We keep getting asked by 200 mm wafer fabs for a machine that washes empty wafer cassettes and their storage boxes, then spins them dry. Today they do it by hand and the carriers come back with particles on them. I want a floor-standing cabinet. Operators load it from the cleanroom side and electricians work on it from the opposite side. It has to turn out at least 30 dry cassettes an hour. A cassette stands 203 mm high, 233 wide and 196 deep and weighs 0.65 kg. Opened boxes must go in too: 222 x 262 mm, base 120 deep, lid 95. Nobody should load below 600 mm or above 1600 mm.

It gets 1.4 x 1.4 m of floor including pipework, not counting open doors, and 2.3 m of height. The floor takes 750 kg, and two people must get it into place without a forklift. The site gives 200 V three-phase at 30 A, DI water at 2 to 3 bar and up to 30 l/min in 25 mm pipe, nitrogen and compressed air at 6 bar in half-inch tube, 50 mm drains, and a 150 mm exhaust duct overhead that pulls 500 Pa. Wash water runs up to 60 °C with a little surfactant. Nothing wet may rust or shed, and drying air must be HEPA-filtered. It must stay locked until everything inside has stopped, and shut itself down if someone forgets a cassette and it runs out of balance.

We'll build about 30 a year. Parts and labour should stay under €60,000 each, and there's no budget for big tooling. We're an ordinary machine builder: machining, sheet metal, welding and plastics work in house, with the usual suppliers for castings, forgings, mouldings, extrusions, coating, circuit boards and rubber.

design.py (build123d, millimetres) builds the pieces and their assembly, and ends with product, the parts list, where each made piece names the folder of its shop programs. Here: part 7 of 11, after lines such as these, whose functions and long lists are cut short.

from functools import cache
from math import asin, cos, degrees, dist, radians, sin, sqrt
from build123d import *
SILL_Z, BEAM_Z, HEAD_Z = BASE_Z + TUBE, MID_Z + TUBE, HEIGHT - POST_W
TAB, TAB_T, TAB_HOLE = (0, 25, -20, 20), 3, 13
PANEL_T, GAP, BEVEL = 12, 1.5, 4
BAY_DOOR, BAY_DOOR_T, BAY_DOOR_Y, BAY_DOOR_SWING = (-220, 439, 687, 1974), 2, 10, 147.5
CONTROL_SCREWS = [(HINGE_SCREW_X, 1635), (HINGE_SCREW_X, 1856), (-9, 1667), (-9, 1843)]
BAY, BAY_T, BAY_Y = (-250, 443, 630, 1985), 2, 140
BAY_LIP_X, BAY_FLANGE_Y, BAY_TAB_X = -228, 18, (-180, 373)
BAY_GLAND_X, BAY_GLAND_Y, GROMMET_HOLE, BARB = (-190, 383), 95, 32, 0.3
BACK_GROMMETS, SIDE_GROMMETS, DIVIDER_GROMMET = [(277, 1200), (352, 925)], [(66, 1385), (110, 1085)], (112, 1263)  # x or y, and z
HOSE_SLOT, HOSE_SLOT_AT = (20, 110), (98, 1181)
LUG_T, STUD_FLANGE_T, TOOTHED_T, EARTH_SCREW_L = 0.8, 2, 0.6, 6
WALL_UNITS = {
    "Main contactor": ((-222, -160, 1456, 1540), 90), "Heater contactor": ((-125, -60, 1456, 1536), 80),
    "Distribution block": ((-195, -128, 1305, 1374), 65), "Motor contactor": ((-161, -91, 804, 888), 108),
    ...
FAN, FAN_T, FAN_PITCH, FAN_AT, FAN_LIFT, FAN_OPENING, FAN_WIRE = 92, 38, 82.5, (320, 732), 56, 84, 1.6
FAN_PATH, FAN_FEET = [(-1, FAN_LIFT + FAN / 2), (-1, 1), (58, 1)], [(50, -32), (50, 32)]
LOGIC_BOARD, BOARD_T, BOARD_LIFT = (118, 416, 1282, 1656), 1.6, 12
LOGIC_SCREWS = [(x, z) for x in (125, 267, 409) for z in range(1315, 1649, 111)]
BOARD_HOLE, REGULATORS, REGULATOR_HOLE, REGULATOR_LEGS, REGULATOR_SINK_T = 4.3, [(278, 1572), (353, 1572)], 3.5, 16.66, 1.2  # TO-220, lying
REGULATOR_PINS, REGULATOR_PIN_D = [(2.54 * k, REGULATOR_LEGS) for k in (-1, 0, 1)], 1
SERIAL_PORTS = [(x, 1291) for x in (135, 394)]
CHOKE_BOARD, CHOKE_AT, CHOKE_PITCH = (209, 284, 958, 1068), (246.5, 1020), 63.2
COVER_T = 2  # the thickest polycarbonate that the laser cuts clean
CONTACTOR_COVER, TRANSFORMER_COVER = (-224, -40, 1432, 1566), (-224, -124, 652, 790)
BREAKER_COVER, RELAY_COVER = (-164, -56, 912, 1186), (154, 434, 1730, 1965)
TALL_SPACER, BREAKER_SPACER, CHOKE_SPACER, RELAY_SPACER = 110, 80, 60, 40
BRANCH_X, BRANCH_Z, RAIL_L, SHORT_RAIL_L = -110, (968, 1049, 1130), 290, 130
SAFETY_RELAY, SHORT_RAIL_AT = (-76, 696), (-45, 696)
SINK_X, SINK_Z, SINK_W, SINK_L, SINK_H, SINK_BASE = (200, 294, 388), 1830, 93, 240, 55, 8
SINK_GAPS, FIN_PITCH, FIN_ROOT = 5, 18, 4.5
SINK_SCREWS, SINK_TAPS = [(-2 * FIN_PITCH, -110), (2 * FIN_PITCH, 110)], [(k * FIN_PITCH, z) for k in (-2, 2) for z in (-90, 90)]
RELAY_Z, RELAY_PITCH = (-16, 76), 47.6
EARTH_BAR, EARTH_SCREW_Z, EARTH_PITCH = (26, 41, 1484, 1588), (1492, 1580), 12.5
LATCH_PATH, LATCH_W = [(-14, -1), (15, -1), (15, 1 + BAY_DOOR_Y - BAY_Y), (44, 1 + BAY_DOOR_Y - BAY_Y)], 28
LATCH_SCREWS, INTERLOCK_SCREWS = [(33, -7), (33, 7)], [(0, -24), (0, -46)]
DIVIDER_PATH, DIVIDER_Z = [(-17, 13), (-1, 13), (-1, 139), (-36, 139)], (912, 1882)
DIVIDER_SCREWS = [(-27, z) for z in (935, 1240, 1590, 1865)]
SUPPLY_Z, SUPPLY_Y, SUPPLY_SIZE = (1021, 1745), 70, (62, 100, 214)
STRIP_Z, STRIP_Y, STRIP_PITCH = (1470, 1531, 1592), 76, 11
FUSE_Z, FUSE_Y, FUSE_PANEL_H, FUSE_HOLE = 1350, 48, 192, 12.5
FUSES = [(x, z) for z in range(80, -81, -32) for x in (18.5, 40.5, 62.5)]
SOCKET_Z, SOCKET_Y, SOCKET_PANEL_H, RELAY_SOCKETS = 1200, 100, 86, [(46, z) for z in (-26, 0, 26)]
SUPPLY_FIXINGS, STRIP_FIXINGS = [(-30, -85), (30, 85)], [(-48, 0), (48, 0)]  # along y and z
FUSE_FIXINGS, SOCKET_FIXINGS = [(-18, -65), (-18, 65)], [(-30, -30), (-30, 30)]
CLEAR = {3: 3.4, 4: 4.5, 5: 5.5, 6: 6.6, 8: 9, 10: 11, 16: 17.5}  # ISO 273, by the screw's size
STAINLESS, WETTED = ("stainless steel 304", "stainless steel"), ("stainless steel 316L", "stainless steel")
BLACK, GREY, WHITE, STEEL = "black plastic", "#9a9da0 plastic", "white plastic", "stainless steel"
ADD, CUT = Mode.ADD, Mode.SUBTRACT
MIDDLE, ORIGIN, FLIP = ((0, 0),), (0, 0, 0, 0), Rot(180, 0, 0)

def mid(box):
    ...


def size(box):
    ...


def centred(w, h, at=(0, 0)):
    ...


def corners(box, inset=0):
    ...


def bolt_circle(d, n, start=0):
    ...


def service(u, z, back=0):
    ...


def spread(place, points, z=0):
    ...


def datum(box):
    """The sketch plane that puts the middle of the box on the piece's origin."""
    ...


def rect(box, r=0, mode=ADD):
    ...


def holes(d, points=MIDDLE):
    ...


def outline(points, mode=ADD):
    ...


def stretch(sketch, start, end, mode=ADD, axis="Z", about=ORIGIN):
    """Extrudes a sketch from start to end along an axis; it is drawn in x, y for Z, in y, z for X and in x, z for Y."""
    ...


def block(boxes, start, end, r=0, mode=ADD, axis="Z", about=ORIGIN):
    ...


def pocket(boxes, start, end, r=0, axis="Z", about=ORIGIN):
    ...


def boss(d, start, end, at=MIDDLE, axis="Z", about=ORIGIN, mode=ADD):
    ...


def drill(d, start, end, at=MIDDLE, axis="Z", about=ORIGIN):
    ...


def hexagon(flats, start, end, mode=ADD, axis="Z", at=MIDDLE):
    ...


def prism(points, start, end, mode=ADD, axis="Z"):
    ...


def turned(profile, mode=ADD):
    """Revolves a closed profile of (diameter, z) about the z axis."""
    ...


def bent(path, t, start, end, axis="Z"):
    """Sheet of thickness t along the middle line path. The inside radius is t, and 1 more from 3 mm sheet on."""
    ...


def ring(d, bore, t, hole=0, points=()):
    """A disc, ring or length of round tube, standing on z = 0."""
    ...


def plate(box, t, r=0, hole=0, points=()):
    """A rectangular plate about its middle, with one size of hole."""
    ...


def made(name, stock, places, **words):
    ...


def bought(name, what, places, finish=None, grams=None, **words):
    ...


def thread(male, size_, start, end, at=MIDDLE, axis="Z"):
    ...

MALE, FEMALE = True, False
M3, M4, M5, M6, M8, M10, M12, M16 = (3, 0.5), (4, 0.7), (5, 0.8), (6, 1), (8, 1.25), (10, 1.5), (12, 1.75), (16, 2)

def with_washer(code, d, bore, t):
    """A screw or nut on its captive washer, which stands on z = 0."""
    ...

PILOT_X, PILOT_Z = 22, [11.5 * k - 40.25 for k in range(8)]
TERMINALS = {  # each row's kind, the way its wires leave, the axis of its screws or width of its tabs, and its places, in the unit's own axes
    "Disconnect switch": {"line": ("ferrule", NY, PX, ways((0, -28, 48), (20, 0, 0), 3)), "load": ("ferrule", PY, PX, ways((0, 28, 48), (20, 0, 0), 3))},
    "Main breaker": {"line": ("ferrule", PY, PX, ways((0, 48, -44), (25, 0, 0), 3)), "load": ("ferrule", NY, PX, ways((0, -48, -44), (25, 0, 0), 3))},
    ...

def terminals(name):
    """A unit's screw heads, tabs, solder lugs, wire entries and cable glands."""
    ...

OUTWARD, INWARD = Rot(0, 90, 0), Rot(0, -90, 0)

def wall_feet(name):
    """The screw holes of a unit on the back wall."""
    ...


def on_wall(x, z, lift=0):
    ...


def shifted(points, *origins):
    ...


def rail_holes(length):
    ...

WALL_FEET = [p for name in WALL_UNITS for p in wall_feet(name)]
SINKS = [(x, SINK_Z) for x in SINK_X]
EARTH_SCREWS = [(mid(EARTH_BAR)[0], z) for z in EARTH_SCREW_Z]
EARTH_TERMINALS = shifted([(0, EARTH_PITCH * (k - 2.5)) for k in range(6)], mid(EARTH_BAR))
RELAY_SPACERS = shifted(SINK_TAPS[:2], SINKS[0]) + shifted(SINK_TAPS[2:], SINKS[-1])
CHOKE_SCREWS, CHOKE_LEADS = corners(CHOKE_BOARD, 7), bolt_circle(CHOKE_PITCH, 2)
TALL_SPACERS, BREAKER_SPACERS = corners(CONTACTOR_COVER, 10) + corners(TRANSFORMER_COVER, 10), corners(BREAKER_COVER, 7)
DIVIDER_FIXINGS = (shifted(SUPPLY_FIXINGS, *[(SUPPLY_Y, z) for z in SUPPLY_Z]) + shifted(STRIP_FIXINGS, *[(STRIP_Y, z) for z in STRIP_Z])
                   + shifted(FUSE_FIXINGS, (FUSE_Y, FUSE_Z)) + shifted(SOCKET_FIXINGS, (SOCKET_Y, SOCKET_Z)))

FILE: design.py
def make_earth_screw():
    return with_washer(f"ISO7045 M4x{EARTH_SCREW_L}", 8, M4[0], TOOTHED_T)


def make_earth_nut():
    return with_washer("ISO4032 M5", 10, CLEAR[5], TOOTHED_T)


FAN_SCREWS = corners(centred(FAN_PITCH, FAN_PITCH))


def make_fan_bracket():
    with BuildPart() as part:
        bent(FAN_PATH, BAY_T, -FAN / 2, FAN / 2, "Y")
        drill(FAN_OPENING, -BAY_T, 0, [(0, FAN_LIFT)], "X")
        drill(M4[0], -BAY_T, 0, shifted(FAN_SCREWS, (0, FAN_LIFT)), "X")
        drill(CLEAR[4], 0, BAY_T, FAN_FEET)
    return part.part


def make_drive_fan():
    with BuildPart() as part:
        block(centred(FAN, FAN), 0, FAN_T, 6)
        drill(FAN - 4, 0, FAN_T)
        block([centred(FAN - 2, 5), centred(5, FAN - 2)], 0, 3)
        boss(44, 0, FAN_T - 3)
        with PolarLocations(29, 5), Locations((0, 0, FAN_T / 2)):
            Box(24, 28, 1.5, rotation=(40, 0, 0))
        drill(CLEAR[4], 0, FAN_T, FAN_SCREWS)
    return part.part


def make_fan_guard():
    with BuildPart() as part:
        with BuildSketch():
            for r in range(FAN // 2 - 2, 8, -8):
                Circle(r)
                holes(2 * (r - FAN_WIRE))
            for angle in (-45, 45):
                Rectangle(FAN_PITCH * sqrt(2), FAN_WIRE, angle)
            with Locations(*FAN_SCREWS):
                Circle(4.5)
            holes(CLEAR[4], FAN_SCREWS)
        extrude(amount=FAN_WIRE)
    return part.part


def make_bay_divider():
    half, about = (DIVIDER_Z[1] - DIVIDER_Z[0]) / 2, (0, 0, *DIVIDER_Z)
    with BuildPart() as part:
        bent(DIVIDER_PATH, BAY_T, -half, half)
        drill(CLEAR[4], BAY_Y - BAY_T, BAY_Y, DIVIDER_SCREWS, "Y", about)
        drill(4, PANEL_T, PANEL_T + BAY_T, CONTROL_SCREWS[2:], "Y", about)
        drill(CLEAR[4], -BAY_T, 0, DIVIDER_FIXINGS, "X", about)
        drill(GROMMET_HOLE, -BAY_T, 0, [DIVIDER_GROMMET], "X", about)
    return part.part


def make_fuse_panel():
    with BuildPart() as part:
        bent([(1, -28), (1, 1), (76, 1)], BAY_T, -FUSE_PANEL_H / 2, FUSE_PANEL_H / 2)
        drill(FUSE_HOLE, 0, BAY_T, FUSES, "Y")
        drill(4, 0, BAY_T, FUSE_FIXINGS, "X")
    return part.part


def make_relay_bracket():
    with BuildPart() as part:
        bent([(1, -42), (1, 1), (72, 1)], BAY_T, -SOCKET_PANEL_H / 2, SOCKET_PANEL_H / 2)
        pocket([centred(28, 18, at) for at in RELAY_SOCKETS], 0, BAY_T, axis="Y")
        drill(4, 0, BAY_T, SOCKET_FIXINGS, "X")
    return part.part


def make_latch_bracket():
    with BuildPart() as part:
        bent(LATCH_PATH, BAY_T, -LATCH_W / 2, LATCH_W / 2, "Y")
        pocket(centred(10, 4), -BAY_T, 0, 1)
        drill(CLEAR[4], BAY_DOOR_Y - BAY_Y, BAY_DOOR_Y - BAY_Y + BAY_T, LATCH_SCREWS)
        drill(CLEAR[4], 14, 16, INTERLOCK_SCREWS, "X")
    return part.part


def make_heat_sink():
    """An extrusion with tapered fins, which stand on the wall."""
    root, tip = SINK_H - SINK_BASE, SINK_W - SINK_GAPS * FIN_PITCH
    gap = [((FIN_PITCH - tip) / 2, 0), ((FIN_PITCH - FIN_ROOT) / 2, root - 2), ((FIN_PITCH - FIN_ROOT) / 2 - 2, root)]
    with BuildPart() as part:
        with BuildSketch() as section:
            rect((-SINK_W / 2, SINK_W / 2, 0, SINK_H))
            with GridLocations(FIN_PITCH, 0, SINK_GAPS, 1):
                outline(gap + [(-x, z) for x, z in gap[::-1]], CUT)
        stretch(section.sketch, -SINK_L / 2, SINK_L / 2, axis="Y")
        drill(CLEAR[5], root, SINK_H, SINK_SCREWS)
        drill(M4[0], root, SINK_H, SINK_TAPS + [(0, z + way * RELAY_PITCH / 2) for z in RELAY_Z for way in (-1, 1)])
    return part.part


def make_earth_bar():
    with BuildPart() as part:
        with BuildSketch(datum(EARTH_BAR)):
            rect(EARTH_BAR)
            holes(CLEAR[4], EARTH_SCREWS)
            holes(4, EARTH_TERMINALS)
        extrude(amount=6)
    return part.part


def make_logic_board():
    with BuildPart() as part:
        with BuildSketch(datum(LOGIC_BOARD)):
            rect(LOGIC_BOARD)
            holes(BOARD_HOLE, LOGIC_SCREWS)
            holes(REGULATOR_HOLE, REGULATORS)
            holes(REGULATOR_PIN_D + 0.1, shifted(REGULATOR_PINS, *REGULATORS))
            holes(3.2, shifted(bolt_circle(25, 2), *SERIAL_PORTS))  # D-sub 9, IEC 60807-3
        extrude(amount=BOARD_T)
    return part.part


REGULATOR_TAB_T, CHOKE_H, CHOKE_DISC_T = 1.3, 32, 2


def make_voltage_regulator():
    """About the hole in its tab; the legs are bent down to the board."""
    with BuildPart() as part:
        block((-5, 5, -2.8, 12.8), 0, REGULATOR_TAB_T)
        block((-5, 5, 3.6, 12.8), 0, 4.5)
        block([(x - 0.4, x + 0.4, 12.8, y) for x, y in REGULATOR_PINS], 2.4, 2.9)
        boss(REGULATOR_PIN_D, -REGULATOR_SINK_T - BOARD_T - 1, 2.9, REGULATOR_PINS)
        drill(REGULATOR_HOLE, 0, REGULATOR_TAB_T)
    return part.part


def make_regulator_sink():
    with BuildPart() as part:
        block((-25, 25, -6, 13), 0, REGULATOR_SINK_T)
        block([centred(18, REGULATOR_SINK_T, (x, y)) for x in (-16, 16) for y in (-5.4, 0.5, 6.5, 12.4)], 0, 11)
        drill(REGULATOR_HOLE, 0, REGULATOR_SINK_T)
    return part.part


def make_choke_board():
    with BuildPart() as part:
        with BuildSketch(datum(CHOKE_BOARD)):
            rect(CHOKE_BOARD)
            holes(BOARD_HOLE, CHOKE_SCREWS + [CHOKE_AT])
            holes(2.8, shifted(CHOKE_LEADS, CHOKE_AT))
        extrude(amount=BOARD_T)
    return part.part


def skirted(box, screws, sides, ends=(0, 0)):
    """A clear cover whose edges are bent down by these depths: left and right, lower and upper."""
    for axis, (across, along), (first, second) in (("Y", size(box), sides), ("X", size(box)[::-1], ends)):
        edge, flat, half = across / 2 + COVER_T, across / 2 - COVER_T, along / 2 - COVER_T
        if first or second:
            path = [(-edge, -first), (-edge, COVER_T / 2)] + ([(edge, COVER_T / 2), (edge, -second)] if second else [(flat, COVER_T / 2)])
            bent(path, COVER_T, -half, half, axis)
    drill(CLEAR[4], 0, COVER_T, screws, about=box)


def make_choke_cover():
    with BuildPart() as part:
        skirted(CHOKE_BOARD, CHOKE_SCREWS, (50, 50), (32, 32))
    return part.part


def make_contactor_cover():
    return plate(CONTACTOR_COVER, COVER_T, 4, CLEAR[4], corners(CONTACTOR_COVER, 10))


def make_transformer_cover():
    return plate(TRANSFORMER_COVER, COVER_T, 4, CLEAR[4], corners(TRANSFORMER_COVER, 10))


def make_relay_cover():
    with BuildPart() as part:
        skirted(RELAY_COVER, RELAY_SPACERS, (20, 20), (20, 0))
    return part.part


def make_breaker_cover():
    with BuildPart() as part:
        skirted(BREAKER_COVER, BREAKER_SPACERS, (22, 22))
        pocket([centred(50, 72, (BRANCH_X, z)) for z in BRANCH_Z], 0, COVER_T, 2, about=BREAKER_COVER)
    return part.part


GUARD_SCREWS = [(0, -98), (0, 101)]


def make_supply_guard():
    """It is screwed to the supply's front and bent round its open side."""
    w, deep, high = SUPPLY_SIZE
    side = w / 2 + 1.5 * COVER_T
    with BuildPart() as part:
        bent([(-w / 2, COVER_T / 2), (side, COVER_T / 2), (side, -deep)], COVER_T, -high / 2, high / 2, "Y")
        with BuildSketch(), Locations(*[(0, z) for z in range(2, 91, 22)]):
            SlotOverall(50, 9)
        extrude(amount=COVER_T, mode=CUT)
        drill(CLEAR[3], 0, COVER_T, GUARD_SCREWS)
    return part.part


def make_power_supply():
    """About the middle of its face on the divider."""
    w, deep, high = SUPPLY_SIZE
    with BuildPart() as part:
        block((0, w, -deep / 2, deep / 2), -high / 2, high / 2)
        pocket((9, w, -deep / 2, deep / 2 - 2), -high / 2 + 14, high / 2 - 11)
        block([(-30, 15, -25, 20), (20, 40, -80, 70)], 9, 48, 2, axis="X")
        boss(25, 9, 52, [(-25, 65), (3, 50), (-25, -60)], "X")
        drill(4, 0, 7, SUPPLY_FIXINGS, "X")
        drill(3, -deep / 2, 7 - deep / 2, shifted(GUARD_SCREWS, (w / 2, 0)), "Y")
        block([centred(32, 10, (18, way * (high / 2 + 5))) for way in (-1, 1)], 30, 46, axis="X")
        terminals("Valve supply")
    return part.part


def make_terminal_strip():
    with BuildPart() as part:
        block(centred(108, 24), 0, 16, axis="X")
        pocket([centred(9, 24, (STRIP_PITCH * (k - 3.5), 0)) for k in range(8)], 9, 16, axis="X")
        terminals("Terminal strip")
        drill(4, 0, 8, STRIP_FIXINGS, "X")
    return part.part


def make_fuse_holder():
    d = FUSE_HOLE - 0.1
    with BuildPart() as part:
        turned([(0, -34), (9, -34), (d, -24), (d, -BAY_T - 3), (d + 0.9, -BAY_T), (d, -BAY_T), (d, 0), (17, 0), (17, 3), (14, 3), (13, 12), (0, 12)])
        pocket(centred(9, 1.5), 10, 12)
        turned([(12, 6), (15, 6), (15, 7), (12, 7)], CUT)  # the cap's seam
        terminals("Fuse holder")
    return part.part


def make_control_relay():
    with BuildPart() as part:
        block(centred(36, 22), 0, 40, 1.5)
        block(centred(27.8, 17.8), -14, 0)
        prism([(-14.5, -BAY_T), (14.5, -BAY_T), (13.9, -6), (-13.9, -6)], -4, 4, axis="Y")
        terminals("Control relay")
    return part.part


def make_solid_state_relay():
    ends = [(0, way * RELAY_PITCH / 2) for way in (-1, 1)]
    with BuildPart() as part:
        block(centred(45, 58), 0, 23, 2)
        pocket([centred(12, 14, (0, way * 25)) for way in (-1, 1)], 3, 23, 3)
        drill(CLEAR[4], 0, 3, ends)
        terminals("Solid state relay")
    return part.part


def din_rail(length):
    """Top-hat rail 35 x 7.5, IEC 60715."""
    edge = [(13.5, 0), (13.5, 6.5), (17.5, 6.5), (17.5, 7.5), (12.5, 7.5), (12.5, 1)]
    with BuildPart() as part:
        prism(edge + [(-y, z) for y, z in edge[::-1]], -length / 2, length / 2, axis="X")
        drill(CLEAR[4], 0, 1, rail_holes(length))
    return part.part


def make_breaker_rail():
    return din_rail(RAIL_L)


def make_relay_rail():
    return din_rail(SHORT_RAIL_L)


def rail_clip(half):
    """The groove and two catches that snap over the rail."""
    edge = [(17.6, 7.5), (17.6, 6.5), (17, 6.5), (17.6, 3)]
    prism(edge + [(-y, z) for y, z in edge[::-1]], -half, half, CUT, "X")


def make_branch_breaker():
    with BuildPart() as part:
        block(centred(78, 84), 3, 70, 2)
        block(centred(70, 48), 70, 86, 2)
        block(centred(12, 14, (0, 5)), 86, 98, 2)
        drill(9, 58, 70, [(x, y) for x in (-25, 0, 25) for y in (-34, 34)])
        boss(6, 86, 88, [(x, -10) for x in (0, 16)])
        rail_clip(39)
        terminals("Branch breaker")
    return part.part


def make_safety_relay():
    with BuildPart() as part:
        block(centred(22.5, 100), 3, 78, 1)
        block(centred(22.5, 70), 78, 100, 1)
        rail_clip(12)
        terminals("Safety relay")
        for y, z in ((30, 100), (45, 78)):
            drill(3.5, z - 4, z, [(5 * (k - 1.5), y) for k in range(4)])
    return part.part


def wall_ears(name):
    """Starts a unit with its fixing lugs, and gives its width, height and depth."""
    box, deep = WALL_UNITS[name]
    block([centred(14, 16, (x, z + (1 if z < box[2] else -1))) for x, z in wall_feet(name)], 0, 2, about=box)
    drill(CLEAR[4], 0, 2, wall_feet(name), about=box)
    return *size(box), deep


def contactor(name):
    with BuildPart() as part:
        w, h, deep = wall_ears(name)
        block(centred(w, h), 0, deep - 25, 2)
        block(centred(w, h - 36), deep - 25, deep, 2)
        pocket([centred(14, 16, at) for row in ("line", "load") for at in TERMINALS[name][row][3]], deep - 40, deep - 25)
        terminals(name)
        pocket(centred(w / 3, 12), deep - 3, deep)
    return part.part


def make_main_contactor():
    return contactor("Main contactor")


def make_heater_contactor():
    return contactor("Heater contactor")

def make_motor_contactor():
    """It lies on its side, with an auxiliary block on its face."""
    with BuildPart() as part:
        w, h, deep = wall_ears("Motor contactor")
        block(centred(w, h), 0, 70, 2)
        block(centred(w - 32, h), 70, deep, 2)
        pocket([centred(16, 14, at) for row in ("line", "load") for at in TERMINALS["Motor contactor"][row][3]], 56, 70)
        terminals("Motor contactor")
        drill(6, deep - 6, deep, [(x, 13 * (k - 2.5)) for x in (-14, 14) for k in range(6)])
        pocket(centred(8, h - 8, (-4, 0)), deep - 3, deep)
    return part.part


def make_distribution_block():
    with BuildPart() as part:
        w, h, deep = wall_ears("Distribution block")
        block(centred(w, h), 0, deep, 2)
        pocket([centred(15, 16, (x, y * h / 2)) for x in (-21, 0, 21) for y in (-1, 1)], 20, deep - 4)
        block(centred(w + 2, h + 2), deep - 2, deep, 3)
        boss(6, deep, deep + 2, [(x, 0) for x in (-28, 28)])
        terminals("Distribution block")
    return part.part


def make_control_transformer():
    with BuildPart() as part:
        w, h, deep = wall_ears("Control transformer")
        block(centred(w, h), 0, 4)
        block(centred(w, 36), 4, deep)
        block(centred(w - 20, deep - 24, (0, deep / 2)), -h / 2, h / 2, 8, axis="Y")
        block((w / 2, w / 2 + 8, -8, 8), 28, 72)
        terminals("Control transformer")
    return part.part


def make_braking_resistor():
    with BuildPart() as part:
        w, h, deep = wall_ears("Braking resistor")
        boss(w, 2 - h / 2, h / 2 - 2, [(0, deep - w / 2)], "Y")
        block([centred(14, 2, (0, way * (h / 2 - 1))) for way in (-1, 1)], 0, deep - 6)
        terminals("Braking resistor")
    return part.part


DRIVE_SOCKETS = {"motor": ("Mini-Fit 2x2", -122, 24), "mains": ("Mini-Fit 2x3", -55, 22), "control": ("Mini-Fit 2x4", -5, 44), "resolver": ("Mini-Fit 2x5", 70, 30),
                 "logic": ("Micro-Fit 2x2", 36, 16)}  # plug, x, width


def make_motor_drive():
    with BuildPart() as part:
        w, h, deep = wall_ears("Motor drive")
        block(centred(w, h), 0, deep, 2)
        block([centred(wide, 16, (x, 28)) for _, x, wide in DRIVE_SOCKETS.values()], h / 2, h / 2 + 16, axis="Y")
        pocket([centred(4.2 * int(plug[-1]) + 1.6, 10, (x, 28)) for plug, x, _ in DRIVE_SOCKETS.values()], h / 2 + 7, h / 2 + 16, axis="Y")
        slots = range(-120, 121, 8)
        pocket([centred(4, 28, (x, way * (h / 2 - 14))) for x in slots for way in (-1, 1)], deep - 4, deep)
        pocket([centred(4, 8, (x, h / 2)) for x in slots], deep - 60, deep)
        pocket([centred(4, deep - 30, (y, deep / 2)) for y in range(-64, 65, 8)], w / 2 - 3, w / 2, axis="X")
    return part.part


def make_line_filter():
    with BuildPart() as part:
        w, h, deep = wall_ears("Line filter")
        block(centred(w, h), 0, deep, 5)
        terminals("Line filter")
    return part.part


def make_vibration_monitor():
    with BuildPart() as part:
        w, h, deep = wall_ears("Vibration monitor")
        block(centred(w, h), 0, deep, 2)
        block(centred(18, 108, (42, 2)), deep, deep + 12)
        pocket([centred(18, 7.5, (42, 2 + 9.5 * k)) for k in range(-5, 6)], deep + 6, deep + 12)
        for d, at in ((17, (-33, 45)), (13, (-33, 16))):
            drill(d, deep - 3, deep, [at])
            boss(d - 4, deep - 3, deep - 1, [at])
        block(centred(8, 5, (-8, -32)), deep, deep + 2)
        heads = corners((-45, 40, -68, 68))
        boss(6, deep, deep + 2, heads)
        pocket([centred(7, 1, at) for at in heads], deep + 1, deep + 2)
        terminals("Vibration monitor")
    return part.part


def stepped_unit(name, step):
    """A small module with a terminal ledge above and below."""
    with BuildPart() as part:
        w, h, deep = wall_ears(name)
        block(centred(w, h), 0, deep / 2, 2)
        block(centred(w, h - 2 * step), deep / 2, deep, 2)
        terminals(name)
    return part.part


def make_leak_monitor():
    """A lamp between two slide switches."""
    deep = WALL_UNITS["Leak monitor"][1]
    with BuildPart() as part:
        add(stepped_unit("Leak monitor", 8))
        pocket([centred(22, 14, (-2, y)) for y in (-14, 14)], deep - 2, deep, 1)
        block([centred(7, 8, (-2, y)) for y in (-14, 14)], deep - 2, deep + 2)
        boss(6, deep, deep + 2, [(6, 0)])
    return part.part


def make_temperature_limiter():
    """With the clip that holds it in its socket."""
    deep = WALL_UNITS["Temperature limiter"][1]
    with BuildPart() as part:
        add(stepped_unit("Temperature limiter", 12))
        block(centred(38, 4, (0, 16)), deep / 2, deep + 1.5)
    return part.part


def make_pilot_valve_bank():
    with BuildPart() as part:
        w, h, deep = wall_ears("Pilot valve bank")
        block(centred(w, h), 0, 25)
        block([centred(42, 10.5, (-9, z)) for z in PILOT_Z], 25, deep, 1)
        block([centred(17, 10.5, (21, z)) for z in PILOT_Z], 25, 27, 1)  # stacked bases
        boss(9, 12, PILOT_X, [(z, BAY_Y - HOSE_SLOT_AT[0]) for z in PILOT_Z], "X")
        boss(4, deep, deep + 1.5, [(6, z) for z in PILOT_Z])
        terminals("Pilot valve bank")
        boss(12, -h / 2 - 10, 0, [(-PILOT_X, 14), (PILOT_X, 14)], "Y")
    return part.part


def make_guard_relay():
    with BuildPart() as part:
        w, h, deep = wall_ears("Guard relay")
        block(centred(w, h), 0, deep, 2)
        terminals("Guard relay")
    return part.part


FLOW_SWITCH_PORTS = (-6, 6)


def pressure_switch(name, ports=(0,)):
    with BuildPart() as part:
        w, h, deep = wall_ears(name)
        block(centred(w, h), 0, deep - 15, 4)
        boss(w - 6, deep - 15, deep - 6)
        boss(9, deep - 6, deep)
        boss(10, -w / 2 - 10, 0, [(y, 12) for y in ports], "X")
        terminals(name)
    return part.part


def make_air_pressure_switch():
    return pressure_switch("Air pressure switch")


def make_exhaust_pressure_switch():
    return pressure_switch("Exhaust pressure switch", FLOW_SWITCH_PORTS)


def make_choke():
    """A ring core with its turns of wire, and two leads."""
    lower = [(25, 6), (31, 1.5), (51, 1.5), (57, 6)]
    with BuildPart() as turn:
        block((11, 30, 0, CHOKE_H), -0.8, 0.8, 5, axis="Y")
    with BuildPart() as part:
        turned(lower + [(d, CHOKE_H - z) for d, z in lower[::-1]])
        with PolarLocations(0, 30):
            add(turn.part)
        boss(1.6, -BOARD_T - 1, CHOKE_H / 2 + 1, CHOKE_LEADS)
        for x in (-CHOKE_PITCH / 2, CHOKE_PITCH / 2 - 3):
            boss(1.5, x, x + 3, [(0, CHOKE_H / 2)], "X")
    return part.part


def make_choke_sleeve():
    """Stands in the core's bore and takes the screw's pull"""
    return ring(10, CLEAR[4], CHOKE_H)


def make_choke_disc():
    return ring(45, CLEAR[4], CHOKE_DISC_T)


def make_bay_interlock():
    with BuildPart() as part:
        block((-2, 14, -10, 30), -54, -16, 1)
        boss(7, -16, 0, [(6, 22)])
        drill(4, 6, 14, INTERLOCK_SCREWS, "X")
        terminals("Bay interlock")
    return part.part


def make_spacer(length):
    with BuildPart() as part:
        hexagon(7, 0, length)
        boss(4, -6, 0)
        drill(4, length - 8, length)
    return part.part


def spacers(name, length, points, lift=0):
    bought(name, f"hexagon spacer M4 x {length}, male and female", [on_wall(*p, lift) for p in points], "aluminium", max(round(length / 9), 1),
           threads=thread(MALE, M4, 0, -6) + thread(FEMALE, M4, length, length - 8))


BAY_ENDS = [Pos(mid(BAY)[0], 0, BAY[2]), Pos(mid(BAY)[0], 0, BAY[3]) * Rot(0, 180, 0)]
BOARD_TOP = BOARD_LIFT + BOARD_T
COVERS = {  # box, height off the wall, screws
    "Contactor cover": (CONTACTOR_COVER, TALL_SPACER, TALL_SPACERS[:4]), "Transformer cover": (TRANSFORMER_COVER, TALL_SPACER, TALL_SPACERS[4:]),
    "Breaker cover": (BREAKER_COVER, BREAKER_SPACER, BREAKER_SPACERS), "Choke cover": (CHOKE_BOARD, BOARD_TOP + CHOKE_SPACER, CHOKE_SCREWS),
    "Relay cover": (RELAY_COVER, SINK_H + RELAY_SPACER, RELAY_SPACERS)}
FAN_PLACE = on_wall(*FAN_AT, FAN_LIFT) * OUTWARD
made("Bay wall", STAINLESS, on_wall(*mid(BAY)))
made("Bay end", STAINLESS, BAY_ENDS)
bought("Bay grommet", "nylon snap bushing 26 for a 32 hole",
       [at * Pos(x - mid(BAY)[0], BAY_GLAND_Y, -BAY_T) for at in BAY_ENDS for x in BAY_GLAND_X] + [on_wall(*p, -BAY_T) for p in BACK_GROMMETS]
       + [Pos(BAY[1], *p) * INWARD for p in SIDE_GROMMETS] + [Pos(0, *DIVIDER_GROMMET) * INWARD], BLACK, 3, material="PA6 V0")
bought("Hose grommet", "oblong nylon snap bushing for a 110 x 20 slot", Pos(BAY[1], *HOSE_SLOT_AT) * INWARD, BLACK, 7, material="PA6 V0")
bought("Bay screw", "ISO7380 M5x8", [service(x, z, BAY_FLANGE_Y) for z in (BEAM_Z + TAB_HOLE, HEAD_Z - TAB_HOLE) for x in BAY_TAB_X], STEEL)
for unit, what, finish, grams in (
        ("Main contactor", "contactor 3-pole 40 A with line taps and 1 NC, coil 24 V", BLACK, 520), ("Heater contactor", "contactor 3-pole 25 A with 1 NO, coil 24 V", "#3a3b3d plastic", 420),
        ("Distribution block", "power distribution block 3-pole 60 A with cover", BLACK, 300), ("Motor contactor", "contactor 3-pole 12 A with auxiliary block, coil 24 V", "#cfd0cc plastic", 430),
        ("Control transformer", "control transformer 200 V to 120 V, 160 VA, neutral earthed", "#4a4a48 paint", 2300), ("Motor drive", "brushless motor drive 200 V 1 kW with brake chopper, separate 24 V logic supply and holding-brake output", "#b9a35c paint", 4200),
        ("Line filter", "mains filter 250 V 10 A", "zinc steel", 330), ("Vibration monitor", "vibration monitor 4-20 mA with limit relay, 24 V 3 W", "#e2dfcc paint", 700),
        ("Leak monitor", "leak detector amplifier 24 V 1 W", "#c9c9c2 plastic", 90), ("Temperature limiter", "over-temperature limiter for thermocouple K, 24 V 2 W", BLACK, 120),
        ("Pilot valve bank", "bank of eight 3/2 solenoid pilot valves with manual overrides, 24 V 1 W each", "#2c2a33 plastic", 620), ("Air pressure switch", "pressure switch 1-7 bar, 24 V", GREY, 90),
        ("Guard relay", "two-channel guard monitoring safety relay, 24 V, contacts 6 A", "#e0b020 plastic", 220),
        ("Exhaust pressure switch", "differential pressure switch 20-300 Pa, 24 V", GREY, 110), ("Braking resistor", "tubular braking resistor 100 ohms 200 W on feet", "#4a2420 paint", 260)):
    bought(unit, what, on_wall(*mid(WALL_UNITS[unit][0])), finish, grams)
bought("Unit screw", "ISO7380 M4x6", [on_wall(*p, 2) for p in WALL_FEET], STEEL)
made("Fan bracket", STAINLESS, on_wall(*FAN_AT))
bought("Drive fan", "axial fan 92 x 38, 120 V 12 W", FAN_PLACE, BLACK, 380)
bought("Fan guard", "wire finger guard for a 92 fan", FAN_PLACE * Pos(0, 0, FAN_T), STEEL, 20)
bought("Fan screw", "ISO7045 M4x45", spread(FAN_PLACE, FAN_SCREWS, FAN_T + FAN_WIRE), STEEL)
bought("Breaker rail", f"top-hat rail 35 x 7.5, {RAIL_L} long", on_wall(BRANCH_X, BRANCH_Z[1]) * Rot(0, 0, 90), "zinc steel", 100)
bought("Relay rail", f"top-hat rail 35 x 7.5, {SHORT_RAIL_L} long", on_wall(*SHORT_RAIL_AT), "#b9a35c paint", 45)
bought("Branch breaker", "circuit breaker 3-pole 200 V, 6, 10 or 16 A, for a top-hat rail", [on_wall(BRANCH_X, z) * Rot(0, 0, 90) for z in BRANCH_Z], BLACK, 450, material="PA6 V0")
bought("Safety relay", "emergency-stop relay 24 V 2 W for a top-hat rail", on_wall(*SAFETY_RELAY), "#e2701c plastic", 180, material="PA6 V0")
made("Earth bar", ("copper", "copper"), on_wall(*mid(EARTH_BAR)))
bought("Earth bar screw", "ISO7380 M4x10", [on_wall(*p, 6) for p in EARTH_SCREWS], STEEL)
bought("Earth screw", "pan-head screw M4 x 6 with captive toothed lock washer", [on_wall(*p, 6 + LUG_T) for p in EARTH_TERMINALS], STEEL, 2, material=STAINLESS[0],
       threads=thread(MALE, M4, 0, TOOTHED_T - EARTH_SCREW_L))
made("Heat sink", ("aluminium 6063-T6", "aluminium"), [on_wall(*p) for p in SINKS])
bought("Heat sink nut", "CLINCH M5", [on_wall(*p, -BAY_T) * FLIP for p in shifted(SINK_SCREWS, *SINKS)], STEEL)
bought("Heat sink screw", "ISO4762 M5x60", [on_wall(x, z, SINK_H + LUG_T * (z < SINK_Z)) for x, z in shifted(SINK_SCREWS, *SINKS)], STEEL)
bought("Solid state relay", "solid-state relay 240 V 25 A", [on_wall(x, SINK_Z + z, SINK_H) for z in RELAY_Z[::-1] for x in SINK_X][:5], BLACK, 90)
